**Kick-off: six-rotor crop-spraying drone, 16 litres**

Our dealers lose contractors who treat small, steep and wet fields, where a tractor can't go. They need a battery-driven six-rotor spraying drone that one person can take from a pickup, fill and fly. We plan 200 a year.

**Work**
- Carry 16 litres (16 kg). Spray 0.8 to 2 litres a minute over a swath of at least 5 m.
- Empty a full tank at 2 litres a minute on one charge and land with a fifth of the charge left.
- Hold height over sloping crops and detect obstacles ahead.
- Take-off mass 45 kg at most. Full thrust must be at least twice that weight.
- Survive a flat landing at three times its weight.

**Size**
- At most 2.7 m over the turning rotors, for our trailer's landing pad.
- Packed for the pickup without tools: 1.25 x 1.25 m, 0.7 m high.

**Must fit**
- The dealers' battery: 44.4 V, 22 Ah, 6 kg, 146 x 228 x 90 mm, changed by hand.
- Flat-fan tips to ISO 10625.
- Filling from a can without a funnel: an opening of at least 80 mm.

**Surroundings**
- Crop chemicals, sun, 0 to 40 °C, and a hose-down every evening.
- Spray parts brush through the crop and mustn't break.
- Dealers replace a damaged arm with hand tools.

**Money and shop**
- Works cost 3,500 euros without battery. Tooling 50,000 euros in all.
- We are a small-lot sprayer builder. Two fitters assemble with hand tools, and there is no fixture for setting up rotors.

---

**Lifting 45 kg inside 2.7 metres**

I size everything at the 45 kg limit, though my budget is 38 kg: 22 kg with battery, plus 16 kg of liquid. In the hover each rotor then lifts 74 N. Full thrust is set at 150 N a rotor, so six give 900 N against a weight of 441 N.

The battery is given, so rotor diameter decides endurance. A 780 mm disc needs about 583 W ideally for 74 N. With a figure of merit of 0.65 and a drive efficiency of 0.85, six rotors draw 6.3 kW, or 143 A. As the tank empties over eight minutes the mean falls to about 107 A, which uses 14.3 of the 22 Ah. Rotors of 610 mm would be easier to pack, but power rises with the inverse of diameter. They would use 18.3 Ah and eat into the reserve. I take bought 780 mm folding blades on an 815 mm radius. Neighbouring tips pass 35 mm apart, and the whole spans 2,410 mm.

Each rotor sits directly on a 100 rpm/V outrunner, with no gearbox to keep clean. At an assumed 2,700 rpm in the hover it needs about 3.2 N m, against 3.4 rated. At full thrust and about 3,850 rpm it needs 6.5, against a peak of 7. Those margins are thin and need a thrust stand. Two sealed 12 x 24 x 6 bearings carry the shaft, and a circlip below them takes the lift.

A 75 g blade with its centre near 170 mm pulls 0.075 x 465² x 0.17 = 2.8 kN at 4,440 rpm. I don't want that on an M5 bolt. A steel bush therefore stands in seats in both hub and strap. Its 1.2 mm of full contact at each end gives about 120 MPa on the aluminium, and the bolt only clamps.

**An arm that folds and stays straight**

Folding the arms down is the obvious way to pack. But the nozzles hang about 250 mm under the arms, and the rotor is 460 mm outside the fold. A nozzle would sweep √(460² + 250²) = 523 mm below the hinge, with the arms only 525 mm above the ground, and on the two side arms would strike the skids. So all six fold sideways, the same way round, through 110°. The packed machine measures about 1.1 m across.

At the fold, 150 N x 460 mm gives 69 N m. A side latch is quicker, but it pulls on one side only and leaves play. I use a union nut. Its 30° shoulder hooks behind the outer half, and an M50 x 1.5 thread draws the butt faces together. After seven turns it slides back along the arm and stays captive. Both halves and the nut are 7075, turned, with the hinge milled. An O-ring drags on the nut to slow its shaking loose, but is no lock: the nut still needs the catch described at the end. Hand tightening won't keep the faces fully pressed at full thrust. The nut's bore, with 0.08 mm play on the two pilots, then shares the bending, and this joint must be load-tested.

The arms are 40 x 1.5 mm tube. The worst bending is at the face of the outer clamp: 150 N x 689 mm = 103 N m, or 61 MPa on a section modulus of 1,683 mm³. Inside the fold I use 6061, which takes clamping and is cheap. Outside it I use bought carbon tube, which saves about 0.1 kg an arm where inertia matters. Two split clamps hold each arm. Where they stand only 40 mm apart, the outer one is lifted with 2.75 kN, shared by two M4 bolts at 1.4 kN each.

With no setting fixture, holes must set the rotors upright. A screw in the inner clamp, the two cross bolts of the fold and a dowel in the pod all enter 4.1 mm holes. Six fits with 0.05 mm at a 20 mm radius add up to about 0.9°. The fold's tongue has 0.1 mm of play each way in its fork, some 20 mm off the axis, which can add 0.3°.

For the body plates, carbon laminate would save under 0.6 kg. The cost aim decides against it: two 3 mm 7075 plates, laser-cut, with clamps cut from plate between them. The canopy and the tray under the body are vacuum-formed ASA, which stands the sun. Their forms are cheap, and the walls only need draft.

**Tank, battery and legs in one stack**

The tank sits between four splayed legs, under the centre, so balance changes little as it empties. The battery lies on its roof, close under the body. It slides in from behind on two acetal runners and drops between front stops and 3 mm lips; two straps hold it. The filler stands ahead of the battery with a clear 92 mm bore.

A blow-moulded tank would be quicker to make, but at 200 a year its tool would swallow the tooling money. Rotational moulding gives a 3 mm HDPE tank with brass inserts moulded in. That process holds only about 1 %, so the lugs' holes are 7.5 mm for M4 screws with wide washers. The threaded necks are turned and spin-welded on.

In the hard landing each leg takes 331 N. If tank and cross bar gave no support at all, the leg would bend at its socket's mouth with 331 N x 178 mm = 59 N m. On 20 x 1.5 mm tube that is 157 MPa, below the roughly 240 MPa yield of 6061-T6. The tube joints are moulded halves in glass-filled nylon. At 800 to 1,600 a year of each they earn small moulds.

Twelve 110-005 tips give 0.2 L/min each at 3 bar, so 2 L/min needs 2.1 bar. With one of each pair blanked, 0.8 L/min needs 1.3 bar. A bought diaphragm pump with a 6 bar relief valve feeds them. Each twin nozzle hangs on a rubber root that yields in the crop.

**Wires, assembly and repair**

Two 25 mm² leads run from the battery plug to a distribution board. There each motor's branch has a 100 A fuse, because the pack can push 550 A into a chafed lead, which could burn. A motor draws 73 A at its peak; an 80 A fuse would run at nine tenths of its rating and might blow in a hard climb. A blown fuse drops the aircraft, so it must blow only on a short, and before the pack's own protection cuts off all six motors. Both are to be tested. A sleeved loom passes through each arm and the fold, coiled in the outer tube for slack. Foam bungs close both ends. The 8 mm spray hose runs outside, under the arm. Radars look forward and down; a camera sits in the nose.

The battery plug is the only isolation, and it goes in with hands between the rotors. The flight controller is therefore set to lock the motors by itself at plugging in and after each landing, even with the radio off. Only the pilot releases them, once everyone is clear. This lock is to be tested with the propellers off.

The fitters build tank and legs first, then six complete arms, then the body. The arms slide into loose clamps, are set by their screws and tightened. This assembly goes onto the legs, and canopy, battery and propellers follow. A dealer slides an arm out the same way. Battery, canopy and deck come off first, the tray under the body is lowered, and the arm's leads and hose are unplugged. The motor's screws lie over the tube, so a motor change means taking the pod off its arm.

**Against the brief**

- Payload, 16 litres: not yet shown. I estimate about 17 litres of room, of which the moulding tolerance can take half a litre; to be checked by filling, and the tank enlarged if it falls short.
- Spray rate: 0.8 to 1.6 L/min from six tips at 1.3 to 5.3 bar, and 1.6 to 2 L/min from all twelve at 1.3 to 2.1 bar, calculated. The tips' range of working pressure is to be asked of their maker; pump and hoses to be tested. Swath: to be tested.
- Full tank on one charge: about 65 % used at 45 kg, calculated; to be flown.
- Height holding and obstacle detection: to be tested.
- Take-off mass: met on estimate. The budget is 38 kg; adding up the parts gives nearer 41, against 45 allowed. The first machine must be weighed with a full tank.
- Thrust: 2.04 times the limit weight by rating, without the pack's voltage drop or thin air at 40 °C; to be tested with both. Below twice, motor or propeller must change.
- Landing: the legs pass by calculation; sockets and joints to be tested.
- Open span: met, 2,410 mm. Packed: met, about 1.1 m across and 630 mm high, without tools.
- Handling by one person, at 16 to 19 kg without battery: to be tried.
- Battery: fits, 228 mm long between stops and lips 229 mm apart; changing by hand to be tried. Tips: met, bought to ISO 10625. Filler: met, 92 mm.
- Chemicals, sun, 0 to 40 °C, hose-down and crop contact: to be tested.
- Arm replacement with hand tools: provided for; access to be tried. Assembly by two fitters with hand tools: to be tried, first on the motors' press fits.
- Rotor setting without a fixture: provided for, about 1.2° at worst at nominal sizes. Screw threads run under 4 mm, so the real play is to be measured.
- Works cost and tooling: not costed; both stay open and must be worked out before release. Aluminium plates, formed covers and the rotationally moulded tank serve them.

One need is missed that can hurt someone, and it must be met before release: a safety catch on each fold nut that closes only when the nut is tight. A quarter turn moves the nut by less than 0.4 mm, so the catch must tell a tight nut from a slack one within that, and still let it slide back 46 mm for folding. Its form, its setting to each nut and its hold under vibration have to be worked out. The model doesn't have it.

design.py (build123d, millimetres) builds the pieces and their assembly, and ends with product, the parts list, where each made piece names the folder of its shop programs. Its other words: bodies: what moves as one, the first standing still; joins: how the copies of a body hold; joints: a tree, each at 0 in the pose drawn; stops: copies that meet at the end of a range; cables: drawn only; order: each copy with the way it comes from, and how far; show: about six seconds of the product at work; carries: the load of its use; yearly: how many are made in a year; spec: the ratings, loads, sizes and flows of such a product; drives: what moves each axis; tools: tool points with their payload; balances: it walks, flies, swims or balances. Part 1 of 4:

FILE: design.py
"""Six-rotor folding crop-spraying drone with a 16 litre tank. The nose points to -y; arm 1 points to +x."""

import functools
import math

from build123d import *


def sin(degrees):
    return math.sin(math.radians(degrees))


def cos(degrees):
    return math.cos(math.radians(degrees))


def tan(degrees):
    return math.tan(math.radians(degrees))


def polar(radius, degrees):
    return (radius * cos(degrees), radius * sin(degrees))


def corners(x, y):
    return [(x, y), (-x, y), (-x, -y), (x, -y)]


def mirrored(half):
    """A closed outline from its +x half."""
    return [*half, *[(-x, y) for x, y in reversed(half)]]


# ---------------------------------------------------------------- layout
ARMS = range(6)
ARM_STEP = 60
ARM_Z = 525  # the arms' centre lines over the ground
ROTOR_R = 815
FOLD_R = 355
TUBE_D, TUBE_WALL = 40, 1.5
HUB_ANGLES = (72, -14, -6, 109, -30, 13)
NOZZLE_ANGLES = (0, 0, 0, 0, -40, -5)

# ---------------------------------------------------------------- standard parts
CLEAR = {3: 3.4, 4: 4.5, 5: 5.5, 6: 6.4}
PITCH = {3: 0.5, 4: 0.7, 5: 0.8, 6: 1}
CAP_HEAD = {3: (5.5, 3, 2.5), 4: (7, 4, 3)}  # ISO 4762: across, high, key
BUTTON_HEAD = {3: (5.7, 1.65, 2), 4: (7.6, 2.2, 2.5), 5: (9.5, 2.75, 3), 6: (10.5, 3.3, 4)}  # ISO 7380
SUNK_HEAD, SUNK_KEY, SINK_D = 6.72, 2, 8.8  # ISO 10642 M3, and a countersink that leaves it 1 mm under the face
LOCK_NUT = {3: (5.5, 2.4, 4), 4: (7, 3.2, 5)}  # ISO 10511: across flats, hexagon, height
STANDOFF_AF, STANDOFF_STUD, STANDOFF_H = 5.5, 4, 6
PENNY_WASHER, CONTACT_WASHER = (16, 4.3, 1.2), (12, 6.4, 1.6)  # M4, and ISO 7089 M6
INSERT_AF, INSERT_L, INSERT_THREAD = 8, 10, 8  # blind brass insert M4
GROMMET, MAIN_GROMMET, GROMMET_LIP, GROMMET_SKIN = (20, 15, 25), (16, 12, 21), 2, 1  # hole, bore and flange
LEAD_TIE_W, LEAD_TIE_T, LEAD_TIE_HEAD = 3.6, 1.2, 5  # cable tie 3.6 x 140, drawn shut
MAIN_LEAD_D, ARM_LEAD_D, SIGNAL_D, LOOM_D = 10, 4.4, 3.4, 12  # 25 mm2, 12 AWG, a signal lead, and the braided sleeve in an arm
BOND = 0.2  # glue line, on the diameter

# ---------------------------------------------------------------- body, z from the arms' centre lines
BODY_HALF, BODY_NOSE, BODY_FACET = 134, 157, 162  # from the centre to the sides, the nose and the slanted faces
PLATE_T = 3
CLAMP_H, CLAMP_W, CLAMP_T, CLAMP_GAP, CLAMP_BOLT_Y, CLAMP_TAP = 25, 56, 8, 0.6, 24, 10
CLAMP_INNER_R, CLAMP_OUTER_R = 82, (122, 140, 140, 122, 140, 140)
KEY_HOLE = 4.1  # in the arm tubes and fold halves, for the screw, cross bolts and dowel that set a rotor's axis upright
PLATE_Z = CLAMP_H + PLATE_T  # the plates' outer faces
LOWER_INSET, UPPER_INSET, PLATE_CORNER = 3.5, 7, 8
OPENING_D, SCALLOP_D, SCALLOP_AT = 112, 70, (122, 76)  # in the upper plate
WINDOW_D, WINDOW_Y = 44, 112
TAIL_Y, MAIN_LEAD_X, MAIN_LEAD_Y = 104, 22, 114  # the grommets of the thin leads and of the battery's two
MAIN_LEAD_HOLES = [(MAIN_LEAD_X, MAIN_LEAD_Y), (-MAIN_LEAD_X, MAIN_LEAD_Y)]
TAIL_LEADS = {  # diameter, and where each pierces the grommet's skin
    "pump": (4, 0, -4.5), "front radar": (2.5, -5.5, -1), "terrain radar": (2.5, -4, 3.5), "flow meter": (2, 4, 3.5), "pump speed": (2, 0, 5.5), "aerial": (2.5, 5.5, -1),
    "right whip": (2, 1.5, 0.5), "left whip": (2, -1.5, 0.5),
}
TUBE_START = 68  # the inner tubes' ends, from the centre

CANOPY_WALL, CANOPY_DRAFT, CANOPY_ROUND = 2, 3, 11
CANOPY_ACROSS = [(150, -PLATE_Z), (150, 30), (64, 62), (45, 56)]  # (x, z): shoulder, ridge and channel
CANOPY_BROW, NOSE_RUN, NOSE_FALL, NOSE_TAPER = 100, 70, 28, 12  # from the brow on, ridges and channel fall and close in
CANOPY_TAIL = [(170, -PLATE_Z), (170, 21), (106, 57), (60, 68)]  # (y, z)
NOTCH_W = 47.6
SEAL_D, SEAL_FLANGE, SEAL_NECK_D, SEAL_NECK_L, SEAL_BORE = 60, 4, 48.6, 7, 38.5
SEAL_WASHER, WASHER_SQUEEZE, SOFT_GRIP = (7, 3.1, 2), 0.5, 0.4
BLOCK_L, BLOCK_W, BLOCK_H, BLOCK_Y, BLOCK_SCREW_Y, BLOCK_SCREW_Z = 20, 13, 14, 45, 6, 8
BLOCK_X = BODY_HALF - CANOPY_WALL / cos(CANOPY_DRAFT) - PLATE_T * tan(CANOPY_DRAFT)  # the canopy's inside at the blocks' feet
BLOCK_SCREW_X = 8.5
SHELL_POST, SHELL_WALL, SHELL_DRAFT, SHELL_INSET, SHELL_ROUND, SHELL_GAP = 12, 1.8, 20, 3.5, 6, 0.3
SHELL_DEPTH = SHELL_POST + SHELL_WALL - SHELL_GAP
SHELL_POSTS = [(92, 0), (-92, 0), (0, 136), (0, -136)]
SHELL_NOTCH_X, SHELL_NOTCH_W, SHELL_NOTCH_R = 85, 36, 5.5
SHELL_SLOT, SHELL_SLOT_Y = (70, 38, 12), 108  # the main plug passes through it
DECK_W, DECK_L, DECK_T, DECK_POSTS = 130, 184, 1.5, corners(59, 34)
DECK_SLOT, DECK_SLOT_X = (48, 14), 42
DECK_Z = PLATE_Z + STANDOFF_H + DECK_T
BOARD_D, BOARD_T, BOARD_POSTS, BOARD_HOLE = OPENING_D - 4, 2, corners(42, 24), 3.2  # the distribution board lifts out through the opening
BOARD_Z = -CLAMP_H + STANDOFF_H + BOARD_T
XT90, XT90_R, XT90_PITCH, XT90_HOLE, PIN_ROOM = (21, 10.2, 31), 26, 11, 6, 0.2  # plug and socket together
BRANCH_FUSE, BRANCH_FUSE_R = (7, 11, 5), 14  # one for each motor, inboard of its plug
XT30, XT30_AT, XT30_PITCH, XT30_HOLE = (10.2, 5.2, 18), [(0, -47.5), (16, -45)], 5, 1.8  # for the pump and the power module
TERMINAL, TERMINAL_X, TERMINAL_Y, TERMINAL_THREAD, TERMINAL_TOE = (13, 13, 16), 12, 41, 10, 10  # the battery leads' screw terminals
TERMINAL_ROWS, TERMINAL_PITCH, TERMINAL_PIN, TERMINAL_HOLE = 5, 2.54, 1.12, 1.5  # square pins, whose corners bite into the holes' plating
RING_LUG_W, RING_LUG_T, RING_LUG_REACH, RING_LUG_BARREL = 13, 2, 27, (9, 7, 13)
PAD = (30, 24, 2)  # adhesive foam under the modules
CONTROLLER, RECEIVER, BUS_HUB, POWER_MODULE = (54, 72, 14), (46, 28, 12), (52, 28, 12), (34, 28, 12)
MODULE_Y, POWER_MODULE_Y = 76, -WINDOW_Y
CAMERA, CAMERA_Z, CAMERA_LAMP_X, CAMERA_LAMP_D, CAMERA_LENS_D, CAMERA_SCREW_X = (88, 27, 22), 5, 31, 15, 13, 20
CAMERA_LOOP_R, CAMERA_LOOP_Y, CAMERA_LOOP_RISE = 16, -130, 6  # the slack in the camera's lead
MAST_R, MAST_D, MAST_WALL, MAST_FROM, MAST_TO = 226, 6, 1, 24, 94
MAST_CLAMP_D, MAST_CLAMP_W, MAST_BOSS_D, MAST_BOSS_Z, MAST_EAR, MAST_SLIT, MAST_SCREW_Y = 47, 14, 13, 40, 10, 2, 28
AERIAL_D, AERIAL_H, AERIAL_Z, AERIAL_STUB_D, AERIAL_STUB_L = 56, 13, 92, 12, 8
WHIP_D, WHIP_L, WHIP_FOOT, WHIP_CLIP, WHIP_Z, WHIP_RAKE = 7, 115, (10, 36), (26, 36), 245, 45  # the radio's aerials on the rear legs

# ---------------------------------------------------------------- fold joint; each half has z = 0 at the split, and its tube toward -z
FOLD_ANGLE, PIN_Y, PIN_D, PIN_L, PIN_WALL, PIN_SLOT, PIN_PRESS = 110, 16, 5, 24, 1, 0.6, 0.02  # folded further, an arm would meet the next one's joint
KNUCKLE_R, KNUCKLE_FILLET, KNUCKLE_ROOM, TONGUE_W, TONGUE_PLAY = 5, 3.1, 7.7, 10, 0.2
FOLD_WALL, FOLD_WAY_D, FOLD_WAY_ROUND = 10, 37, 4  # the end wall and the cables' way through it
SLEEVE_BORE, SLEEVE_PLAY, SLEEVE_THREAD, SLEEVE_PITCH, SLEEVE_THREAD_L, SLEEVE_TAIL_PLAY = 47, 0.08, 50, 1.5, 11, 0.2
PILOT_D = SLEEVE_BORE - SLEEVE_PLAY
ROOT_L, ROOT_D, ROOT_BOLT, COLLAR_D, COLLAR_FROM, COLLAR_TO = 50, 45, 39, 51, 24, 28
THREAD_FROM, THREAD_TO, RELIEF_D, RELIEF_L, THREAD_RELIEF = 12, 21, 47.5, 3, 0.6  # on the root; an inside thread's relief is so much wider than it
GROOVE_D, GROOVE_Z, GROOVE_W, O_RING_CORD = 43.6, 14.5, 2.65, 2  # in the head
HEAD_L, HEAD_D, HEAD_BOLT = 85, 44, 74.5
CONE_Z, CONE_ANGLE = 21, 30  # the head's shoulder, on which the sleeve pulls
SPOT_D, SPOT_Z = 10, 21.4  # flats under the cross bolts
SLEEVE_START, SLEEVE_L, SLEEVE_D, SLEEVE_MOUTH_D, SLEEVE_TAIL_D, GRIP_FROM, GRIP_TO = 22, 47, 56, 53.5, 51, 4, 32
FLUTES, FLUTE_D, FLUTE_DEPTH = 16, 10, 1.2
SLEEVE_TRAVEL = HEAD_BOLT - LOCK_NUT[4][0] / 2 - (SLEEVE_L - SLEEVE_START)
TUBE_SETBACK = FOLD_WALL + 1  # from the split: the tubes end short of their sockets' floors, and the cross bolts place them
INNER_L = FOLD_R - TUBE_SETBACK - TUBE_START
TUBE_END = 44  # past the rotor's axis: right through the saddle, so that it shuts the clamp's split
OUTER_L = ROTOR_R + TUBE_END - FOLD_R - TUBE_SETBACK
TIE_R, TIE_W, TIE_T, HOSE_D, HOSE_DROP = (245, 447, 618), 5, 1.5, 8, 35
BUNG_D, BUNG_T, BUNG_X = 39, 6, 10  # foam bungs in both ends of an arm; the outer one's face, from the rotor's axis
LOOM_R, LOOM_PITCH, LOOM_TURNS = 11, 120, 2.5  # the loom lies so far off the tube's axis, and its coil is the slack that the fold draws
LOOM = [(ARM_LEAD_D, 3.6, 0), (ARM_LEAD_D, -3.6, 0), (SIGNAL_D, 0, -5.5)]  # diameter, and place in the loom at a bung

# ---------------------------------------------------------------- pod; x outward from the rotor's axis, z from the arm's centre line
MOUNT_BACK, MOUNT_FRONT, MOUNT_W, MOUNT_FLOOR, MOUNT_TOP, MOUNT_CORNER = -87, 40, 58, 20.5, 38, 3
SADDLE_BACK, SADDLE_W, SADDLE_GAP, SADDLE_SCREWS = -36, 52, 0.6, corners(20, 23)
BAY_WALL, BAY_FLOOR, BAY_ROUND, BAY_BOSS = 2.5, 23, 5.5, 12
WAY, WAY_X, WAY_ROUND = (16, 24), 29, 3.5  # the cables' way from the tube into the bay
DOWEL_D, DOWEL_L, DOWEL_X = 4, 6, -12  # it clocks the pod on its tube
FLANK_WINDOW, FLANK_Z, FLANK_DEPTH, FLANK_HOLE_D, FLANK_HOLE_X = (10, 6.4), 14.5, 6, 3, 5.5
MOTOR_SCREWS = [polar(18, 45 + 90 * k) for k in range(4)]
MOTOR_SCREW_Z, MOTOR_HEAD_ROOM = 28, 7.6
CAP_H, CAP_SIDE, CAP_FOOT_W, CAP_SEAT, CAP_SLOT_W = 25, 12, 40, 7, 6.4
COVER_T, HOOD_FRONT, HOOD_H, HOOD_CHAMFER, HOOD_ROOM = 2, -52, 5, 2.5, 4
COVER_SCREWS = [(-46, 24), (-46, -24)]
CUP_D, CUP_BORE, CUP_DROP, CUP_FLOOR = 23, 20, 3, 1  # in the cover, round the shaft's end
PHASE_X, PHASE_PLUG, PHASE_PIN, PHASE_PITCH, PHASE_ROOM = -30.5, (21, 8), (4, 8), 6.5, 0.6  # the motor's plug
PLUG_SEAL_T, PLUG_SEAL_W = 4, 3.5
ESC, ESC_X = (58, 38, 12), -51
ESC_TOP = BAY_FLOOR + ESC[2]
LENS_D, LENS_RIM, LENS_DOME_D, LENS_H, LENS_WALL, LENS_DRAFT, LENS_ROUND, LENS_RIB = 45, 7.4, 42.6, 20, 2, 8, 5, (26, 1.6, 0.6)
LENS_TAB_W, LENS_TAB_T, LENS_SCREWS, LENS_SKIRT = 9, 2, [(16, -21), (-16, -21)], TUBE_END - MOUNT_FRONT
LAMP_BOARD_D, LAMP_BOARD_T, LAMP_FLAT, LAMP_PLAY, LAMP_LEAD = 39.8, 1.6, 18.5, 0.3, (7, 12)
ROD_PLATE, ROD_PLATE_SCREWS = (62, 44, 3), corners(23, 14)
ROOT_FLANGE_D, ROOT_FLANGE_T, ROOT_SQUEEZE, ROOT_TOP_D, ROOT_TIP_D, ROOT_TIP_Z, ROOT_BORE = 32, 3, 0.5, 26, 19, -88, 10
ROD_D, ROD_WALL, ROD_TOP, ROD_END, ROD_BOLT = 14, 1, -50, -156, 8
NOZZLE_D, NOZZLE_SOCKET, NOZZLE_L, NOZZLE_WAY, VALVE_D, VALVE_REACH, VALVE_Z, INLET_Y, INLET_D = 20, 16, 52, 6, 24, 30, -13, 20, 14
FORK_DROP, FORK_SPREAD, FORK_ARM, FORK_ARM_D, SPRAY_CAP_D, SPRAY_CAP_L = 16, 48, 18, 16, 23, 20
NOZZLE_THREAD, NOZZLE_PITCH, NOZZLE_THREAD_L, ORIFICE = 14, 1.25, 8.5, 0.4
UNION_X, UNION_Z, UNION_SLOPE, FITTING_REACH, FITTING_D, COLLET_T = -77, -49, 30, 16, 14, 3

# ---------------------------------------------------------------- motor, z from the arm's centre line
MOTOR_Z = MOUNT_TOP + COVER_T
BASE_D, BASE_T, TOWER_D, TOWER_TOP, BASE_HUB_TOP, LIP_D = 74, 3, 29, 65, 56, 21
STATOR_D, STATOR_BORE, STATOR_L, STATOR_Z, STATOR_SHOULDER_D, SLOTS = 81, 48, 20, 46, 51, 36
YOKE_D, TOOTH_W, SHOE, COIL_W, COIL_END = 54, 2.6, (1.4, 5.4), 4.6, 2.5
RING_D, RING_T, RING_FROM, RING_TO, POLES, AIR_GAP, MAGNET_W = 92, 2.3, 45, 67, 42, 0.5, 5
BELL_D, BELL_SKIRT, BELL_EDGE, BELL_TOP, BELL_FLAT_D, BELL_WEB = 95, 60, 72, 74, 46, 70
BELL_VENTS, BELL_VENT_D, BELL_VENT_R, BELL_VENT_H = 12, 20, 51.5, 2.5  # slots in the rim, which fling out the air that rises between the coils
BELL_HUB_D, BELL_BOSS_D, BELL_RIM_BORE, BELL_SEAT_D = 42, 18, 87, RING_D - 0.09  # the ring's seat is still tight 80 K warmer
BEARING_BORE, BEARING_D, BEARING_W, BEARING_INNER_D, SPACER_L = 12, 24, 6, 15.8, 11  # two 6901 with C3 play
BEARINGS_TOP = MOTOR_Z + 2 * BEARING_W + SPACER_L
SHAFT_END, SHAFT_HEAD_D, SHAFT_HEAD_T, SHAFT_BORE, HUB_PLAY = 37, 16, 2, 6, 0.05
SHAFT_D, BEARING_SEAT_D = BEARING_BORE - 0.01, BEARING_D - 0.01  # g5, which slides through the inner rings, and M6
SHAFT_SEAT_D, SHAFT_SEAT_Z, BELL_BORE = 12.5, 65, 12.47  # the shaft's press seat in the bell
WAVE_D, WAVE_BORE, WAVE_T, WAVE_H, WAVE_GAP, WAVES = 18, 12.2, 0.2, 0.8, 0.6, 3  # the washer that preloads the bearings
SHIM_D, SHIM_T, CLIP_T, CLIP_GROOVE_D, CLIP_GROOVE_W, CLIP_B, CLIP_LUG, CLIP_EYE = 18, 0.5, 1, 11.5, 1.1, 1.8, 3.3, 1.7  # DIN 988 and DIN 471

# ---------------------------------------------------------------- propeller, z from the bell's top
PIVOT_X, HUB_END_D, HUB_WAIST, HUB_T, HUB_FILLET = 31, 27, 20, 9, 6
HUB_EAR_T, HUB_EAR_D, HUB_SCREWS, HUB_BLOCK_L, HUB_BLOCK_ROUND = 4, 9, corners(8, 15), 30, 2
STRAP_T, STRAP_RIB, STRAP_CHAMFER, HUB_LEAD_IN = 4, (46, 10, 2.5), 1, 0.4
BUSH_D, BUSH_BORE, BUSH_PLAY, WASHER_D, WASHER_T = 10, CLEAR[5], 0.2, 22, 1
BUSH_SEAT = 1.5  # the bush stands so deep in hub and strap, which take the blade's pull off the bolt
BLADE_ROOT_D, BLADE_ROOT_T, BLADE_NECK, BLADE_CHAMFER = 26, 7, 19, 1
SPRING_D, SPRING_BORE, SPRING_T, SPRING_FREE, SPRING_GAP = 20, 10.2, 0.5, 1.15, 0.8  # DIN 2093 C, under the blade so that lift bears on the strap
PIVOT_GAP = BLADE_ROOT_T + 2 * WASHER_T + SPRING_GAP
BUSH_L = PIVOT_GAP + 2 * BUSH_SEAT
PROP_PITCH, BLADE_EDGE = 229, 0.9
BLADE_ROWS = [  # radius, leading edge, trailing edge, thickness, share of the full pitch angle
    (44, 12, -12, 6.6, 0), (56, 13.5, -15, 7, 0.05), (72, 15, -22, 6.8, 0.45), (92, 17, -30, 6.2, 0.9), (115, 19, -35, 5.6, 1.1),
    (140, 20, -36, 5.1, 1.2), (175, 20, -33, 4.5, 1.25), (215, 19, -29, 3.9, 1.3), (260, 18, -24, 3.4, 1.3), (305, 16, -20, 3, 1.3),
    (345, 13, -17, 2.6, 1.3), (372, 10, -14, 2.2, 1.3), (384, 6, -12, 1.9, 1.3), (390, 0, -10, 1.5, 1.3),
]
FOIL = [(0, 0, 0), (0.04, 0.34, 0.16), (0.13, 0.66, 0.19), (0.3, 0.88, 0.12), (0.5, 0.82, 0), (0.75, 0.5, -0.06), (1, 0, 0)]  # along the chord, above, below
BLADE_SWING = 106  # until its neck meets the hub's block

# ---------------------------------------------------------------- landing gear
LEG_D, LEG_WALL, LEG_SPLAY, LEG_Y, GEAR_PLAY = 20, 1.5, 22, 72, 0.2
SKID_X, SKID_FRONT, SKID_BACK, FOAM_D, FOAM_GAP = 314, -276, 208, 28, 1
SKID_Z, FOAM_BORE = FOAM_D / 2, LEG_D - SOFT_GRIP
BAR_D, BAR_WALL, BAR_Z = 16, 1, 188
LEG_TOP_Z = ARM_Z - PLATE_Z
LEG_TOP_X = SKID_X - (LEG_TOP_Z - SKID_Z) * tan(LEG_SPLAY)
SOCKET_W, SOCKET_SEAT, SOCKET_L, SOCKET_BOLT, SOCKET_FLANGE, SOCKET_BACK = 26, 14, 46, 32, 8, -28
SOCKET_SCREWS, GEAR_FILLET = [(x, y) for x in (-21, 3) for y in (-7.5, 7.5)], 5.5
LUG_UP, LUG_DOWN, LUG_T, LUG_BOLT, LUG_X, LUG_TIP = 20, 10, 6, -6, 157, 10
TEE_WALL, TEE_L, TEE_REACH, TEE_BOLT, TEE_BOSS_D, TEE_LEDGE, TEE_GAP = 3, 40, 44, 32, 10, 2.5, 0.6
SKID_TEE_SEAT, BAR_TEE_SEAT = 13, 17  # from the through bore's axis to the branch tube's end
PLUG_T, PLUG_L, PLUG_FIN, PLUG_GRIP = 4, 12, 2, 0.4
TERRAIN_RADAR, TERRAIN_RADAR_X, TERRAIN_SADDLE = (62, 62, 18), -112, (30, 24)

# ---------------------------------------------------------------- tank, z from the ground
TANK_WALL, TANK_ROUND = 3, 10
LEDGE_Z, TANK_TOP, SUMP_Z, WELL_Z, FILLER_Z, FILLER_TILT = 292, 368, 212, 196, 376, 10
# the tank's outside lies TANK_ROUND beyond the following sizes
TANK_PLAN = [(82, -271), (123, -232), (167, -126), (167, 98), (132, 184), (82, 221)]
BELT_Z, BELT_DRAFT, SHOULDER_SLOPE = 314, 5, 31
HUMP = [(-136, TANK_TOP - TANK_ROUND), (-148, 380), (-194, 367), (-280, 319)]  # (y, z)
SUMP_PLAN, SUMP_SLOPE = [(80, -200), (125, -116), (125, 126), (84, 198)], 12
WELL_D, WELL_SLOPE = 56, 50
TOWER_Y, TOWER_FOOT_D, TOWER_FOOT_Z, TOWER_DRAFT, TOWER_BLEND = -230, 118, 309, 2, 5
NECK_D, NECK_PITCH, NECK_BORE, NECK_L, NECK_FOOT_D, NECK_FOOT_T = 105, 3, 92, 22, 112, 3
FILLER_CAP_D, FILLER_CAP_H, FILLER_CAP_T, GRIPS, GRIP_D, GRIP_DEPTH = 118, 21, 3, 12, 20, 2.5
GASKET_T, GASKET_BORE, GASKET_SQUEEZE, BEAD_W, BEAD_H = 3, 86, 1, 2, 1.5  # a foam ring, and the bead on each neck that seals hand tight
VENT_D, VENT_HEAD, VENT_BARB_D, VENT_BILL, VENT_WAY = 6, (9, 1), 7.4, (4, 6), 2.5
OUTLET_D, OUTLET_PITCH, OUTLET_BORE, OUTLET_L, OUTLET_FOOT_D = 40, 2, 30, 20, 50
OUTLET_CAP_D, OUTLET_CAP_H, OUTLET_CAP_T, OUTLET_GRIPS, OUTLET_GRIP_D, OUTLET_GRIP_DEPTH = 58, 24, 9, 8, 16, 4
SPIGOT_WALL, SPIGOT_PLAY = 2, 0.3
FILLER_HOLE, OUTLET_HOLE = NECK_BORE + 2 * SPIGOT_WALL, OUTLET_BORE + 2 * SPIGOT_WALL
STRAINER_D, STRAINER_L, STRAINER_RIM_D, STRAINER_RIM_T, STRAINER_SQUEEZE = 26, 30, 37, 2, 0.3
PORT_D, PORT_PITCH, PORT_L, PORT_WAY = 13.16, 1.337, 7, 8  # G1/4
FEED_D, ELBOW_HEX, ELBOW_D, ELBOW_DROP, ELBOW_REACH = 12, 16, 21, 17.5, 30
LUG_HOLE, TRAY_HOLE, PUMP_HOLE = 7.5, 6.5, 5  # wide enough for the tank's moulding tolerance of 1 %
LUG_INSERTS = corners(LUG_X, LEG_Y)
DECK_INSERTS = [(x, y) for x in (-62, 62) for y in (-79, 59)]
PUMP_INSERTS = [(x, y) for x in (-38, 38) for y in (128, 160)]
RADAR_INSERTS = [(-16, -238), (16, -238)]
PUMP_Y, PUMP_DROP, PUMP_HEAD, PUMP_D, PUMP_L, PUMP_CAN_L, PUMP_FOOT, PUMP_PORT_X = 110, 44, (56, 36, 56), 54, 44, 30, (90, 50, 3), 50
BYPASS_D, BYPASS_L = 12, 18  # the pump's relief valve
METER_X, METER_D, METER_H, METER_REACH = 84, 36, 26, 29
TEE_X, MANIFOLD_X, MANIFOLD_Z = -100, 166, 440
RADAR, RADAR_Y, RADAR_SCREW_X, BRACKET_T, BRACKET_W, BRACKET_FOOT, BRACKET_DROP, BRACKET_BEND = (54, 58, 22), -261, 16, 2, 48, 32, 48, 2
BATTERY, BATTERY_Y, GUARD, GUARD_PROUD = (146, 228, 90), -11, (25, 22, 16), 1
PANEL, PANEL_Z, SEAM_W, GAUGE_D, GAUGE_AT = (60, 16), 18, 1.5, 7, (-43, 24)  # in the battery's end face
TRAY, TRAY_RISE, TRAY_WINDOW, TRAY_SPACER = (BATTERY[0], 190, 2), 2, (66, 46), (12, 4.2)  # battery plate
RUNNER_X, RUNNER_W, RUNNER_H, RUNNER_LIP, RUNNER_STOP, RUNNER_LAND, RUNNER_PLAY = 42, 12, 5, 3, 8, 4, 0.5
RAMP_END, RAMP_TIP, RUNNER_SCREW_Y = 170, 0.6, (-96, 74)
BELT_W, BELT_T, BELT_Y = 25, 1.5, (-48, 28)  # battery straps
CHANNEL_R, CHANNEL_DEPTH, CHANNEL_LIP, CHANNEL_L = 20, 12, 6, 200  # the straps lie in two ribs of the tank's roof; air passes both their ends
MAIN_PLUG, MAIN_PLUG_IN, MAIN_PLUG_Z, MAIN_PLUG_GRIP = (48, 24, 34), 14, 26, 0.04
TRAY_TOP = TANK_TOP + TRAY_RISE + TRAY[2]
BATTERY_Z = TRAY_TOP + RUNNER_H

UP, DOWN = (Align.CENTER, Align.CENTER, Align.MIN), (Align.CENTER, Align.CENTER, Align.MAX)
CUT = Mode.SUBTRACT


def rod(d, z0, z1, mode=Mode.ADD):
    """A cylinder along z, from z0 to z1, at the present locations."""
    with Locations((0, 0, min(z0, z1))):
        Cylinder(d / 2, abs(z1 - z0), align=UP, mode=mode)


def section(profile):
    """Half the section of a round piece, from its (diameter, z) corners; a third number chamfers that corner."""
    with BuildSketch(Plane.XZ) as half:
        Polygon(*[(d / 2, z) for d, z in chamfered(profile)], align=None)
    return half.sketch


def chamfered(profile):
    points = []
    for k, (d, z, *size) in enumerate(profile):
        for d1, z1, *_ in (profile[k - 1], profile[(k + 1) % len(profile)]) if size else ():
            share = size[0] / math.hypot((d1 - d) / 2, z1 - z)
            points.append((d + (d1 - d) * share, z + (z1 - z) * share))
        points += [] if size else [(d, z)]
    return points


def turned(profile):
    with BuildPart() as piece:
        revolve(section(profile), Axis.Z)
    return piece.part


def ring(d, bore, length):
    return turned([(bore, 0), (d, 0), (d, length), (bore, length)])


def tube(d, wall, length, holes):
    """A tube along z, with cross holes (z, screw size, axis)."""
    with BuildPart() as piece:
        rod(d, 0, length)
        rod(d - 2 * wall, 0, length, CUT)
        for z, screw, axis in holes:
            with Locations(Plane((0, 0, z), z_dir=axis)):
                rod(CLEAR[screw], -d, d, CUT)
    return piece.part


def plate(outline, thickness):
    with BuildPart() as piece:
        extrude(outline, thickness)
    return piece.part


def case(size, corner=3, edge=1):
    """A bought module's case, standing on z = 0."""
    with BuildPart() as piece:
        with BuildSketch():
            RectangleRounded(size[0], size[1], corner)
        extrude(amount=size[2])
        chamfer(piece.faces().sort_by(Axis.Z)[-1].edges(), edge)
    return piece.part


# ================================================================ standard parts
@functools.cache
def make_cap_screw(d, length):
    across, high, key = CAP_HEAD[d]
    with BuildPart() as screw:
        revolve(section([(0, -length), (d, -length, 0.12 * d), (d, 0), (across, 0), (across, high, 0.1 * d), (0, high)]), Axis.Z)
        with BuildSketch(Plane.XY.offset(high)):
            RegularPolygon(key / 2, 6, major_radius=False)
        extrude(amount=-0.55 * high, mode=CUT)
    return screw.part


@functools.cache
def make_button_screw(d, length):
    across, high, key = BUTTON_HEAD[d]
    with BuildPart() as screw:
        with BuildSketch(Plane.XZ):
            with BuildLine():
                Polyline((0.7 * key, high), (0, high), (0, -length), (0.38 * d, -length), (d / 2, 0.12 * d - length), (d / 2, 0), (across / 2, 0), (across / 2, 0.15 * high))
                RadiusArc((across / 2, 0.15 * high), (0.7 * key, high), -0.6 * across)
            make_face()
        revolve(axis=Axis.Z)
        with BuildSketch(Plane.XY.offset(high)):
            RegularPolygon(key / 2, 6, major_radius=False)
        extrude(amount=-0.6 * high, mode=CUT)
    return screw.part


def make_sunk_screw(length):
    """M3, with the head's top on z = 0."""
    high = (SUNK_HEAD - 3) / 2
    with BuildPart() as screw:
        revolve(section([(0, -length), (3, -length, 0.3), (3, -high), (SUNK_HEAD, 0), (0, 0)]), Axis.Z)
        with BuildSketch():
            RegularPolygon(SUNK_KEY / 2, 6, major_radius=False)
        extrude(amount=-0.7 * high, mode=CUT)
    return screw.part


@functools.cache
def make_lock_nut(d):
    flats, hexagon, height = LOCK_NUT[d]
    with BuildPart() as nut:
        with BuildSketch():
            RegularPolygon(flats / 2, 6, major_radius=False, rotation=30)
        extrude(amount=hexagon)
        rod(0.94 * flats, hexagon, height)
        rod(d, 0, height, CUT)
    return nut.part


def make_standoff(length):
    """M3, with its stud below z = 0."""
    with BuildPart() as standoff:
        with BuildSketch():
            RegularPolygon(STANDOFF_AF / 2, 6, major_radius=False)
        extrude(amount=length)
        rod(3, -STANDOFF_STUD, 0)
        rod(3, 1, length, CUT)
    return standoff.part


def insert_outline():
    with BuildSketch() as outline:
        RegularPolygon(INSERT_AF / 2, 6, major_radius=False)
    return outline.sketch


def make_insert():
    with BuildPart() as insert:
        extrude(insert_outline(), -INSERT_L)  # without the grooves that anchor it
        rod(4, -INSERT_THREAD, 0, CUT)
    return insert.part


def make_dowel():
    return turned([(0, 0), (DOWEL_D, 0, 0.4), (DOWEL_D, DOWEL_L, 0.4), (0, DOWEL_L)])


def make_spring_pin():
    """ISO 8752, as it sits in its hole; its slot faces -y."""
    with BuildPart() as pin:
        rod(PIN_D, -PIN_L, 0)
        chamfer(pin.edges().filter_by(GeomType.CIRCLE), PIN_WALL, PIN_WALL / 2)
        rod(PIN_D - 2 * PIN_WALL, -PIN_L, 0, CUT)
        Box(PIN_SLOT, PIN_D, PIN_L, align=(Align.CENTER, Align.MAX, Align.MAX), mode=CUT)
    return pin.part


def make_wave_washer():
    swing = (WAVE_H - WAVE_T) / 2
    rims = [Edge.make_spline([(*polar(d / 2, turn), swing * (1 + cos(WAVES * turn))) for turn in range(0, 360, 10)], periodic=True) for d in (WAVE_BORE, WAVE_D)]
    with BuildPart() as washer:
        extrude(Face.make_surface_from_curves(*rims), WAVE_T, dir=(0, 0, 1))
    return washer.part


def make_grommet(hole, bore, flange, leads):
    """A blind one, whose pierced skin closes round each lead (diameter, x, y)."""
    with BuildPart() as grommet:
        with Locations((0, 0, -GROMMET_LIP / 2), (0, 0, PLATE_T + GROMMET_LIP / 2)):
            Cylinder(flange / 2, GROMMET_LIP)
        fillet(grommet.edges().filter_by(GeomType.CIRCLE), 0.4 * GROMMET_LIP)
        Cylinder(hole / 2, PLATE_T, align=UP)
        rod(bore, -GROMMET_LIP, 0, CUT)
        rod(bore, GROMMET_SKIN, PLATE_T + GROMMET_LIP, CUT)
        for d, x, y in leads:
            with Locations((x, y)):
                rod(d, 0, GROMMET_SKIN, CUT)
    return grommet.part


def make_lead_tie(bundle):
    """Drawn tight round the leads, it bears on their grommet when they are pulled."""
    inside = bundle - SOFT_GRIP
    with BuildPart() as tie:
        add(ring(inside + 2 * LEAD_TIE_T, inside, LEAD_TIE_W))
        with Locations((0, (inside + LEAD_TIE_HEAD + 1) / 2)):
            Box(LEAD_TIE_HEAD, LEAD_TIE_HEAD, LEAD_TIE_W, align=UP)
    return tie.part


def make_ring_lug():
    """Its barrel points to +x, and is covered with heat-shrink sleeve."""
    d, bore, length = RING_LUG_BARREL
    with BuildPart() as lug:
        with BuildSketch():
            SlotCenterPoint((RING_LUG_W / 3, 0), (0, 0), RING_LUG_W)
            Circle(CLEAR[6] / 2, mode=CUT)
        extrude(amount=RING_LUG_T)
        with Locations(Plane.YZ.offset(RING_LUG_REACH)), Locations((0, d / 2)):
            add(turned([(0, -length - RING_LUG_T), (d, -length - RING_LUG_T, 1), (d, 0), (bore, 0), (bore, -length), (0, -length)]))
    return lug.part


def make_o_ring():
    with BuildPart() as o_ring:
        Torus((GROOVE_D + O_RING_CORD) / 2, O_RING_CORD / 2)
    return o_ring.part


def make_bearing_outer():
    """The outer ring with its two seals, which lie a little deeper."""
    seal, deeper = BEARING_INNER_D + 0.4, 0.3
    return turned([(LIP_D, 0), (BEARING_D, 0, 0.3), (BEARING_D, BEARING_W, 0.3), (LIP_D, BEARING_W), (LIP_D, BEARING_W - deeper), (seal, BEARING_W - deeper), (seal, deeper), (LIP_D, deeper)])


def make_circlip():
    inner = CLIP_GROOVE_D / 2
    with BuildPart() as clip:
        with BuildSketch():
            with Locations((0, 0.2 * CLIP_B)):
                Circle(inner + 0.8 * CLIP_B)
            with Locations((0, -0.6 * inner)):
                Rectangle(3 * CLIP_LUG, inner, align=(Align.CENTER, Align.MAX))
            Circle(inner + CLIP_LUG, mode=Mode.INTERSECT)
            Circle(inner, mode=CUT)
            Rectangle(CLIP_LUG, 2 * inner, align=(Align.CENTER, Align.MAX), mode=CUT)
            with Locations(*[polar(inner + CLIP_LUG / 2, -90 + side * 26) for side in (1, -1)]):
                Circle(CLIP_EYE / 2, mode=CUT)
        extrude(amount=CLIP_T)
    return clip.part


# ================================================================ body
def body_plan(inset):
    """The body's eight corners; the four slanted faces stand square to their arms."""
    half, nose, facet = BODY_HALF - inset, BODY_NOSE - inset, BODY_FACET - inset
    x, y = (facet - nose * sin(ARM_STEP)) / cos(ARM_STEP), (facet - half * cos(ARM_STEP)) / sin(ARM_STEP)
    return mirrored([(x, -nose), (half, -y), (half, y), (x, nose)])


CLAMPS = [Rot(0, 0, ARM_STEP * k) * Pos(r, 0) for k in ARMS for r in (CLAMP_INNER_R, CLAMP_OUTER_R[k])]
CLAMP_BOLTS = [tuple((clamp * Pos(0, side * CLAMP_BOLT_Y)).position)[:2] for clamp in CLAMPS for side in (1, -1)]
ARM_SCREWS = [polar(CLAMP_INNER_R, ARM_STEP * k) for k in ARMS]
SOCKET_HOLES = [point for x, y in SOCKET_SCREWS for point in corners(LEG_TOP_X + x, LEG_Y + y)]
BLOCK_HOLES = [point for side in (1, -1) for point in corners(BLOCK_X - BLOCK_SCREW_X, BLOCK_Y + side * BLOCK_SCREW_Y)]
ARM_WALLS = [BODY_FACET if k % 3 else BODY_HALF for k in ARMS]  # where each arm leaves the canopy


def lower_plate_outline():
    with BuildSketch() as outline:
        Polygon(*body_plan(LOWER_INSET), align=None)
        fillet(outline.vertices(), PLATE_CORNER)
        for places, d in ((CLAMP_BOLTS + ARM_SCREWS + SOCKET_HOLES, CLEAR[4]), (BLOCK_HOLES, CLEAR[3]), ([(0, TAIL_Y)], GROMMET[0]), (MAIN_LEAD_HOLES, MAIN_GROMMET[0])):
            with Locations(*places):
                Circle(d / 2, mode=CUT)
    return outline.sketch


def make_lower_plate():
    with BuildPart() as lower:
        extrude(lower_plate_outline(), PLATE_T)
        with Locations(*BOARD_POSTS, *SHELL_POSTS):
            rod(3, 0, PLATE_T, CUT)
    return lower.part


def upper_plate_outline():
    with BuildSketch() as outline:
        Polygon(*body_plan(UPPER_INSET), align=None)
        with Locations(*corners(*SCALLOP_AT)):  # a key reaches the leg sockets' screws through these
            Circle(SCALLOP_D / 2, mode=CUT)
        fillet(outline.vertices(), PLATE_CORNER / 2)
        SlotCenterPoint((0, -BODY_NOSE), (0, -WINDOW_Y), WINDOW_D, mode=CUT)  # open to the nose, for the camera's lead to come down with the canopy
        fillet(outline.vertices().sort_by_distance((0, -BODY_NOSE, 0))[:2], PLATE_CORNER / 2)
        for places, d in ((CLAMP_BOLTS, CLEAR[4]), ([(0, 0)], OPENING_D), ([(0, WINDOW_Y)], WINDOW_D)):
            with Locations(*places):
                Circle(d / 2, mode=CUT)
    return outline.sketch


def make_upper_plate():
    with BuildPart() as upper:
        extrude(upper_plate_outline(), PLATE_T)
        with Locations(*DECK_POSTS):
            rod(3, 0, PLATE_T, CUT)
    return upper.part


def deck_outline():
    with BuildSketch() as outline:
        RectangleRounded(DECK_W, DECK_L, 3 * PLATE_CORNER)
        with Locations((DECK_SLOT_X, 0), (-DECK_SLOT_X, 0)):
            SlotOverall(*DECK_SLOT, rotation=90, mode=CUT)
        with Locations(*DECK_POSTS):
            Circle(CLEAR[3] / 2, mode=CUT)
    return outline.sketch


def make_deck():
    return plate(deck_outline(), DECK_T)


def clamp_outline():
    with BuildSketch() as outline:
        Polygon(*mirrored([(CLAMP_W / 2, CLAMP_GAP / 2), (CLAMP_W / 2, CLAMP_H)]), align=None)
        Circle(TUBE_D / 2, mode=CUT)
    return outline.sketch


CLAMP_HOLES = [Plane((side * CLAMP_BOLT_Y, 0, 0), z_dir=(0, 1, 0)) for side in (1, -1)]


def make_arm_clamp():
    """The upper half of a clamp, with the tube's axis along z."""
    with BuildPart() as clamp:
        extrude(clamp_outline(), CLAMP_T / 2, both=True)
        with Locations(*CLAMP_HOLES):
            rod(CLEAR[4], 0, CLAMP_H, CUT)
    return clamp.part


def make_arm_seat():
    """The lower half, tapped from both ends, and in the middle for the screw that clocks the arm."""
    with BuildPart() as seat:
        extrude(clamp_outline(), CLAMP_T / 2, both=True)
        with Locations(*CLAMP_HOLES):
            rod(4 - PITCH[4], 0, CLAMP_H, CUT)
            rod(4, 0, CLAMP_GAP / 2 + CLAMP_TAP, CUT)
            rod(4, CLAMP_H - CLAMP_TAP, CLAMP_H, CUT)
        with Locations(Plane.ZX):
            rod(4, 0, CLAMP_H, CUT)
    return seat.part


@functools.cache
def canopy_skin():
    with BuildPart() as skin:
        with BuildSketch(Plane.XY.offset(-PLATE_Z)):
            Polygon(*body_plan(0), align=None)
        extrude(amount=4 * PLATE_Z, taper=CANOPY_DRAFT)
        for ahead, taper, fall in ((CANOPY_BROW + NOSE_RUN, NOSE_TAPER, NOSE_FALL), (CANOPY_BROW, 0, 0), (-BODY_FACET, 0, 0)):
            with BuildSketch(Plane.XZ.offset(ahead)):
                Polygon(*mirrored([(x - taper, z - fall) for x, z in CANOPY_ACROSS]), align=None)
        loft(ruled=True, mode=Mode.INTERSECT)
        with BuildSketch(Plane.YZ):
            Polygon(*CANOPY_TAIL, (-BODY_FACET, CANOPY_TAIL[-1][1]), (-BODY_FACET, -PLATE_Z), align=None)
        extrude(amount=BODY_FACET, both=True, mode=Mode.INTERSECT)
        fillet(skin.edges().filter_by_position(Axis.Z, 1 - PLATE_Z, ARM_Z), CANOPY_ROUND)
    return skin.part


def canopy_wall(half, along, z, way):
    """A place on the canopy's outside, with z pointing out; way is the face's direction from +x."""
    return Rot(0, 0, way) * Pos(half - (z + PLATE_Z) * tan(CANOPY_DRAFT), along, z) * Rot(0, 90 - CANOPY_DRAFT, 0) * Rot(0, 0, 90)


BLOCK_SCREW_UP = BLOCK_SCREW_Z - CLAMP_H + CANOPY_WALL * sin(CANOPY_DRAFT)
CANOPY_SCREWS = [canopy_wall(BODY_HALF, side * BLOCK_Y, BLOCK_SCREW_UP, way) for way in (0, 180) for side in (1, -1)]
CAMERA_SEAT = canopy_wall(BODY_NOSE, 0, CAMERA_Z, -90)
CAMERA_SCREWS = [CAMERA_SEAT * Pos(side * CAMERA_SCREW_X, 0) for side in (1, -1)]
CAMERA_LEAD_D, CAMERA_RING_D = 10, 16


def make_canopy():
    with BuildPart() as canopy:
        add(canopy_skin())
        offset(amount=-CANOPY_WALL, openings=canopy.faces().sort_by(Axis.Z)[0])
        for k in ARMS:
            with BuildSketch(Plane.YZ.rotated((0, 0, ARM_STEP * k)).offset(ARM_WALLS[k])):
                Circle(NOTCH_W / 2)
                Rectangle(NOTCH_W, 2 * PLATE_Z, align=(Align.CENTER, Align.MAX))
            extrude(amount=4 * CANOPY_WALL, both=True, mode=CUT)
        for places, d in ((CANOPY_SCREWS + CAMERA_SCREWS, CLEAR[3]), ([CAMERA_SEAT], CAMERA_LEAD_D)):
            with Locations(*places):
                rod(d, -2 * CANOPY_WALL, CANOPY_WALL, CUT)
    return canopy.part


@functools.cache
def shell_skin():
    """Upside down, with the rim on z = 0."""
    with BuildPart() as skin:
        with BuildSketch():
            Polygon(*body_plan(SHELL_INSET), align=None)
        extrude(amount=SHELL_DEPTH, taper=SHELL_DRAFT)
        fillet(skin.edges().filter_by_position(Axis.Z, 1, SHELL_DEPTH), SHELL_ROUND)
    return skin.part


def shell_cutouts():
    with BuildSketch() as cutouts:
        with Locations(*corners(BODY_HALF, LEG_Y)):
            RectangleRounded(2 * (BODY_HALF - SHELL_NOTCH_X), SHELL_NOTCH_W, SHELL_NOTCH_R)
        with Locations((0, SHELL_SLOT_Y)):
            RectangleRounded(*SHELL_SLOT)
    return cutouts.sketch


def make_lower_shell():
    with BuildPart() as shell:
        add(shell_skin())
        offset(amount=-SHELL_WALL, openings=shell.faces().sort_by(Axis.Z)[0])
        extrude(shell_cutouts(), SHELL_DEPTH, mode=CUT)
        with Locations(*SHELL_POSTS):
            rod(CLEAR[3], 0, SHELL_DEPTH, CUT)
    return shell.part


BLOCK_SECTION = [(0, 0), (-BLOCK_H * tan(CANOPY_DRAFT), BLOCK_H), (-BLOCK_W, BLOCK_H), (-BLOCK_W, 0)]
BLOCK_FACE = Plane((-BLOCK_SCREW_Z * tan(CANOPY_DRAFT), BLOCK_SCREW_Z, 0), z_dir=(-cos(CANOPY_DRAFT), -sin(CANOPY_DRAFT), 0))


def make_canopy_block():
    """y up; its sloping face lies against the canopy."""
    with BuildPart() as block:
        with BuildSketch():
            Polygon(*BLOCK_SECTION, align=None)
        extrude(amount=BLOCK_L / 2, both=True)
        with Locations(BLOCK_FACE, *[Plane((-BLOCK_SCREW_X, 0, side * BLOCK_SCREW_Y), z_dir=(0, 1, 0)) for side in (1, -1)]):
            rod(3, -1, BLOCK_H + 1, CUT)
    return block.part


def make_arm_seal():
    """A round flange, and a neck that fills the canopy's notch down to the lower plate, which lies toward +x."""
    with BuildPart() as seal:
        revolve(section([(0, 0), (SEAL_D, 0), (SEAL_D, SEAL_FLANGE, 2), (0, SEAL_FLANGE)]), Axis.Z)
        with BuildSketch() as neck:
            Circle(SEAL_NECK_D / 2)
            Rectangle(CLAMP_H + SOFT_GRIP, SEAL_NECK_D, align=(Align.MIN, Align.CENTER))
            fillet(neck.vertices().group_by(Axis.X)[-1], 2)
        extrude(amount=-SEAL_NECK_L)
        rod(SEAL_BORE, -SEAL_NECK_L, SEAL_FLANGE, CUT)
    return seal.part


MOTOR_PLUGS = [Pos(*polar(XT90_R, ARM_STEP * k)) * Rot(0, 0, ARM_STEP * k + 90) for k in ARMS]
BRANCH_FUSES = [Pos(*polar(BRANCH_FUSE_R, ARM_STEP * k)) * Rot(0, 0, ARM_STEP * k + 90) for k in ARMS]
AUXILIARY_PLUGS = [Pos(x, y) for x, y in XT30_AT]
TERMINALS = [(TERMINAL_X, TERMINAL_Y), (-TERMINAL_X, TERMINAL_Y)]  # plus and minus


def make_distribution_board():
    with BuildPart() as board:
        rod(BOARD_D, 0, BOARD_T)
        with Locations(*BOARD_POSTS):
            rod(BOARD_HOLE, 0, BOARD_T, CUT)
        for places, pitch, hole in ((MOTOR_PLUGS, XT90_PITCH, XT90_HOLE), (AUXILIARY_PLUGS, XT30_PITCH, XT30_HOLE)):
            with Locations(*places), GridLocations(pitch, 0, 2, 1):
                rod(hole, 0, BOARD_T, CUT)
        with Locations(*TERMINALS), GridLocations(TERMINAL_PITCH, TERMINAL_PITCH, TERMINAL_ROWS, TERMINAL_ROWS):
            rod(TERMINAL_HOLE, 0, BOARD_T, CUT)
    return board.part


def make_terminal():
    """A tapped block on press-fit pins."""
    with BuildPart() as terminal:
        Box(*TERMINAL, align=UP)
        rod(6, TERMINAL[2] - TERMINAL_THREAD, TERMINAL[2], CUT)
        with GridLocations(TERMINAL_PITCH, TERMINAL_PITCH, TERMINAL_ROWS, TERMINAL_ROWS):
            Box(TERMINAL_PIN, TERMINAL_PIN, BOARD_T + 1, align=DOWN)
    return terminal.part


def make_plug(size, pitch, hole):
    """A board socket with its plug in it, and two solder pins."""
    with BuildPart() as plug:
        add(case(size, 2, 0.5))
        with GridLocations(pitch, 0, 2, 1):
            rod(hole - PIN_ROOM, -BOARD_T - 1, 0)
    return plug.part

def make_camera():
    """Its back on z = 0; a lens between two lamps."""
    with BuildPart() as camera:
        with BuildSketch():
            RectangleRounded(CAMERA[0], CAMERA[1], 0.4 * CAMERA[1])
        extrude(amount=CAMERA[2])
        fillet(camera.faces().sort_by(Axis.Z)[-1].edges(), 2)
        with BuildSketch():
            RectangleRounded(2 * CAMERA_SCREW_X, CAMERA[1] + 3, 3)
        extrude(amount=CAMERA[2] + 1)
        rod(CAMERA_LENS_D + 4, CAMERA[2], CAMERA[2] + 4)
        rod(CAMERA_LENS_D, CAMERA[2] + 2, CAMERA[2] + 4, CUT)
        with Locations((CAMERA_LAMP_X, 0), (-CAMERA_LAMP_X, 0)):
            rod(CAMERA_LAMP_D, CAMERA[2] - 2, CAMERA[2], CUT)
        with Locations((CAMERA_SCREW_X, 0), (-CAMERA_SCREW_X, 0)):
            rod(3, 0, 8, CUT)
    return camera.part


def make_window(d):
    return turned([(0, 0), (d, 0), (d, 2.5, 0.8), (0, 2.5)])


def make_mast_clamp():
    """A slit ring round the arm, which runs along x, with the mast's socket on top."""
    with BuildPart() as clamp:
        with BuildSketch(Plane.YZ):
            Circle(MAST_CLAMP_D / 2)
            Rectangle(MAST_SCREW_Y + MAST_EAR / 2, MAST_EAR, align=(Align.MIN, Align.CENTER))
        extrude(amount=MAST_CLAMP_W / 2, both=True)
        rod(MAST_BOSS_D, 0, MAST_BOSS_Z)
        with BuildSketch(Plane.YZ):
            Circle(TUBE_D / 2)
            Rectangle(MAST_CLAMP_D, MAST_SLIT, align=(Align.MIN, Align.CENTER))
        extrude(amount=MAST_CLAMP_W, both=True, mode=CUT)
        rod(MAST_D + BOND, MAST_FROM, MAST_BOSS_Z, CUT)
        with Locations((0, MAST_SCREW_Y)):
            rod(CLEAR[3], -MAST_EAR, MAST_EAR, CUT)
    return clamp.part


def make_mast():
    return tube(MAST_D, MAST_WALL, MAST_TO - MAST_FROM, [])


def make_aerial():
    with BuildPart() as aerial:
        rod(AERIAL_D, 0, AERIAL_H)
        fillet(aerial.edges().filter_by(GeomType.CIRCLE), 0.42 * AERIAL_H)
        rod(0.62 * AERIAL_D, AERIAL_H - 0.6, AERIAL_H, CUT)
        rod(0.55 * AERIAL_D, AERIAL_H - 1, AERIAL_H)
        rod(AERIAL_STUB_D, -AERIAL_STUB_L, 0)
        rod(MAST_D + BOND, -AERIAL_STUB_L, MAST_TO - AERIAL_Z, CUT)
    return aerial.part


def make_whip_aerial():
    """It rakes back from a clip on the leg, which runs along z."""
    d, length = WHIP_CLIP
    with BuildPart() as whip:
        rod(d, -length / 4, 3 * length / 4)
        with Locations(Rot(-WHIP_RAKE, 0, 0)):
            add(turned([(0, 0), (WHIP_FOOT[0], 0), (*WHIP_FOOT, 1), (WHIP_D, WHIP_FOOT[1]), (WHIP_D, WHIP_L, 1.5), (0, WHIP_L)]))
        rod(LEG_D, -length, length, CUT)
        Box(2, d, 2 * length, align=(Align.CENTER, Align.MAX, Align.CENTER), mode=CUT)
    return whip.part


# ================================================================ arm
def cross_bolt_holes(z):
    return [Plane((0, 0, z), z_dir=(0, side, 0)) for side in (1, -1)]


INNER_HOLES = [*cross_bolt_holes(FOLD_R - ROOT_BOLT - TUBE_START), Plane((0, 0, CLAMP_INNER_R - TUBE_START), z_dir=(1, 0, 0))]


def make_inner_tube():
    """Its underside lies toward +x."""
    with BuildPart() as inner:
        add(tube(TUBE_D, TUBE_WALL, INNER_L, []))
        with Locations(*INNER_HOLES):
            rod(KEY_HOLE, 0, TUBE_D, CUT)
    return inner.part


def make_outer_tube():
    """Its crown, toward -x, has the hole for the pod's dowel and the cables' way."""
    pod = Plane((0, 0, OUTER_L - TUBE_END), x_dir=(0, 0, 1), z_dir=(-1, 0, 0))
    with BuildPart() as outer:
        add(tube(TUBE_D, TUBE_WALL, OUTER_L, []))
        extrude(pod * way_outline(), TUBE_D, mode=CUT)
        with Locations(*cross_bolt_holes(HEAD_BOLT - TUBE_SETBACK), pod.location * Pos(DOWEL_X, 0)):
            rod(KEY_HOLE, 0, TUBE_D, CUT)
    return outer.part


def bung_outline():
    with BuildSketch() as outline:
        Circle(BUNG_D / 2)
        for d, y, z in LOOM:  # a knife cut from the rim lets each lead in
            with Locations((-LOOM_R - z, y)):
                Circle((d - SOFT_GRIP) / 2, mode=CUT)
    return outline.sketch


def make_tube_bung():
    """It keeps water out of the arm, and the leads off the tube's edges."""
    return plate(bung_outline(), BUNG_T)


def fold_socket(length):
    return [(0, KNUCKLE_R), (0, -FOLD_WALL), (TUBE_D + BOND, -FOLD_WALL), (TUBE_D + BOND, -length, 0.5)]


def on_cone(d):
    """How far from the split the head's shoulder has that diameter."""
    return CONE_Z - (d - HEAD_D) / 2 / tan(CONE_ANGLE)


ROOT_PROFILE = [
    *fold_socket(ROOT_L), (ROOT_D, -ROOT_L, 0.5), (ROOT_D, -COLLAR_TO), (COLLAR_D, -COLLAR_TO, 0.5), (COLLAR_D, -COLLAR_FROM), (RELIEF_D, -COLLAR_FROM), (RELIEF_D, -THREAD_TO),
    (SLEEVE_THREAD, -THREAD_TO), (SLEEVE_THREAD, -THREAD_FROM, 1), (PILOT_D, -THREAD_FROM), (PILOT_D, KNUCKLE_R),
]
HEAD_PROFILE = [*fold_socket(HEAD_L), (HEAD_D, -HEAD_L, 0.5), (HEAD_D, -CONE_Z), (PILOT_D, -on_cone(PILOT_D)), (PILOT_D, KNUCKLE_R)]


def knuckle_outline():
    """A fold half seen along its pin, as (y, z): the butt face, the knuckle, and the bevel on which the folded arm stops."""
    far = HEAD_L + 10
    with BuildSketch() as outline:
        Polygon((-far, 0), (-far, -far), (PIN_Y + far / tan(FOLD_ANGLE / 2), -far), (PIN_Y, 0), align=None)
        with Locations((PIN_Y, 0)):
            Circle(KNUCKLE_R)
        fillet([outline.vertices().sort_by_distance(corner)[0] for corner in ((PIN_Y + KNUCKLE_R, -KNUCKLE_R, 0), (PIN_Y - KNUCKLE_R, 0, 0))], KNUCKLE_FILLET)
    return outline.sketch


def cable_way_outline():
    with BuildSketch() as outline:
        Circle(FOLD_WAY_D / 2)
        with Locations((0, PIN_Y - KNUCKLE_R)):
            Rectangle(FOLD_WAY_D, FOLD_WAY_D, align=(Align.CENTER, Align.MIN), mode=CUT)
        fillet(outline.vertices().group_by(Axis.Y)[-1], FOLD_WAY_ROUND)
    return outline.sketch


def fold_half(profile, knuckle_w, bolt):
    """The corners of the cables' way are rounded."""
    with BuildPart() as half:
        revolve(section(profile), Axis.Z)
        extrude(Plane.YZ * knuckle_outline(), COLLAR_D, both=True, mode=Mode.INTERSECT)
        extrude(cable_way_outline(), FOLD_WALL, both=True, mode=CUT)
        for side in (1, -1):
            with Locations(Plane((0, PIN_Y, 0), z_dir=(side, 0, 0))):
                rod(2 * KNUCKLE_ROOM, knuckle_w / 2, COLLAR_D, CUT)
                rod(PIN_D - PIN_PRESS, 0, COLLAR_D, CUT)
            with Locations(Plane((0, 0, -bolt), z_dir=(0, side, 0))):
                rod(SPOT_D, SPOT_Z, COLLAR_D, CUT)
                rod(KEY_HOLE, 0, COLLAR_D, CUT)
    return half.part


def make_fold_root():
    """The inner half: the fork, and the thread on which the sleeve screws."""
    with BuildPart() as root:
        add(fold_half(ROOT_PROFILE, PIN_L, ROOT_BOLT))
        with Locations((0, PIN_Y, 0)):
            Box(TONGUE_W + TONGUE_PLAY, 4 * KNUCKLE_R, 2 * KNUCKLE_ROOM, mode=CUT)
    return root.part


def make_fold_head():
    """The outer half: the tongue, the shoulder, and the groove of the O-ring, which drags on the sleeve through all its turns."""
    with BuildPart() as head:
        add(fold_half(HEAD_PROFILE, TONGUE_W, HEAD_BOLT))
        with Locations((0, 0, -GROOVE_Z - GROOVE_W / 2)):
            add(ring(COLLAR_D, GROOVE_D, GROOVE_W), mode=CUT)
    return head.part


SLEEVE_OUTSIDE = [(SLEEVE_MOUTH_D, 0, 0.4), (SLEEVE_MOUTH_D, GRIP_FROM - 1), (SLEEVE_D, GRIP_FROM), (SLEEVE_D, GRIP_TO), (SLEEVE_TAIL_D, GRIP_TO + 3), (SLEEVE_TAIL_D, SLEEVE_L, 1)]
SLEEVE_INSIDE = [
    (HEAD_D + SLEEVE_TAIL_PLAY, SLEEVE_L), *[(d, SLEEVE_START + on_cone(d)) for d in (HEAD_D + SLEEVE_TAIL_PLAY, SLEEVE_BORE)], (SLEEVE_BORE, SLEEVE_THREAD_L + RELIEF_L, 0.6),
    (SLEEVE_THREAD + THREAD_RELIEF, SLEEVE_THREAD_L + RELIEF_L), (SLEEVE_THREAD + THREAD_RELIEF, SLEEVE_THREAD_L), (SLEEVE_THREAD, SLEEVE_THREAD_L), (SLEEVE_THREAD, 0),
]
FLUTE_R = SLEEVE_D / 2 - FLUTE_DEPTH + FLUTE_D / 2


def make_lock_sleeve():
    """A union nut: it hooks behind the head's shoulder, screws onto the root, and so draws the butt faces together."""
    with BuildPart() as sleeve:
        revolve(section(SLEEVE_OUTSIDE + SLEEVE_INSIDE), Axis.Z)
        with PolarLocations(FLUTE_R, FLUTES):
            rod(FLUTE_D, 0, SLEEVE_L, CUT)
    return sleeve.part


def make_hose_tie():
    """A band round the arm, which runs along z, with an eye for the hose."""
    with BuildPart() as tie:
        with BuildSketch():
            Circle(TUBE_D / 2 + TIE_T)
            Rectangle(HOSE_DROP, TIE_W, align=(Align.MIN, Align.CENTER))
            with Locations((HOSE_DROP, 0)):
                Circle(HOSE_D / 2 + TIE_T + 0.3)
                Circle(HOSE_D / 2 + 0.3, mode=CUT)
            Circle(TUBE_D / 2, mode=CUT)
        extrude(amount=TIE_W / 2, both=True)
    return tie.part


# ================================================================ pod
def mount_outline(front=MOUNT_FRONT):
    with BuildSketch() as outline:
        with Locations((MOUNT_BACK, 0)):
            RectangleRounded(front - MOUNT_BACK, MOUNT_W, MOUNT_CORNER, align=(Align.MIN, Align.CENTER))
    return outline.sketch


def saddle_outline():
    with BuildSketch() as outline:
        with Locations((SADDLE_BACK, 0)):
            Rectangle(MOUNT_FRONT - SADDLE_BACK, SADDLE_W, align=(Align.MIN, Align.CENTER))
    return outline.sketch
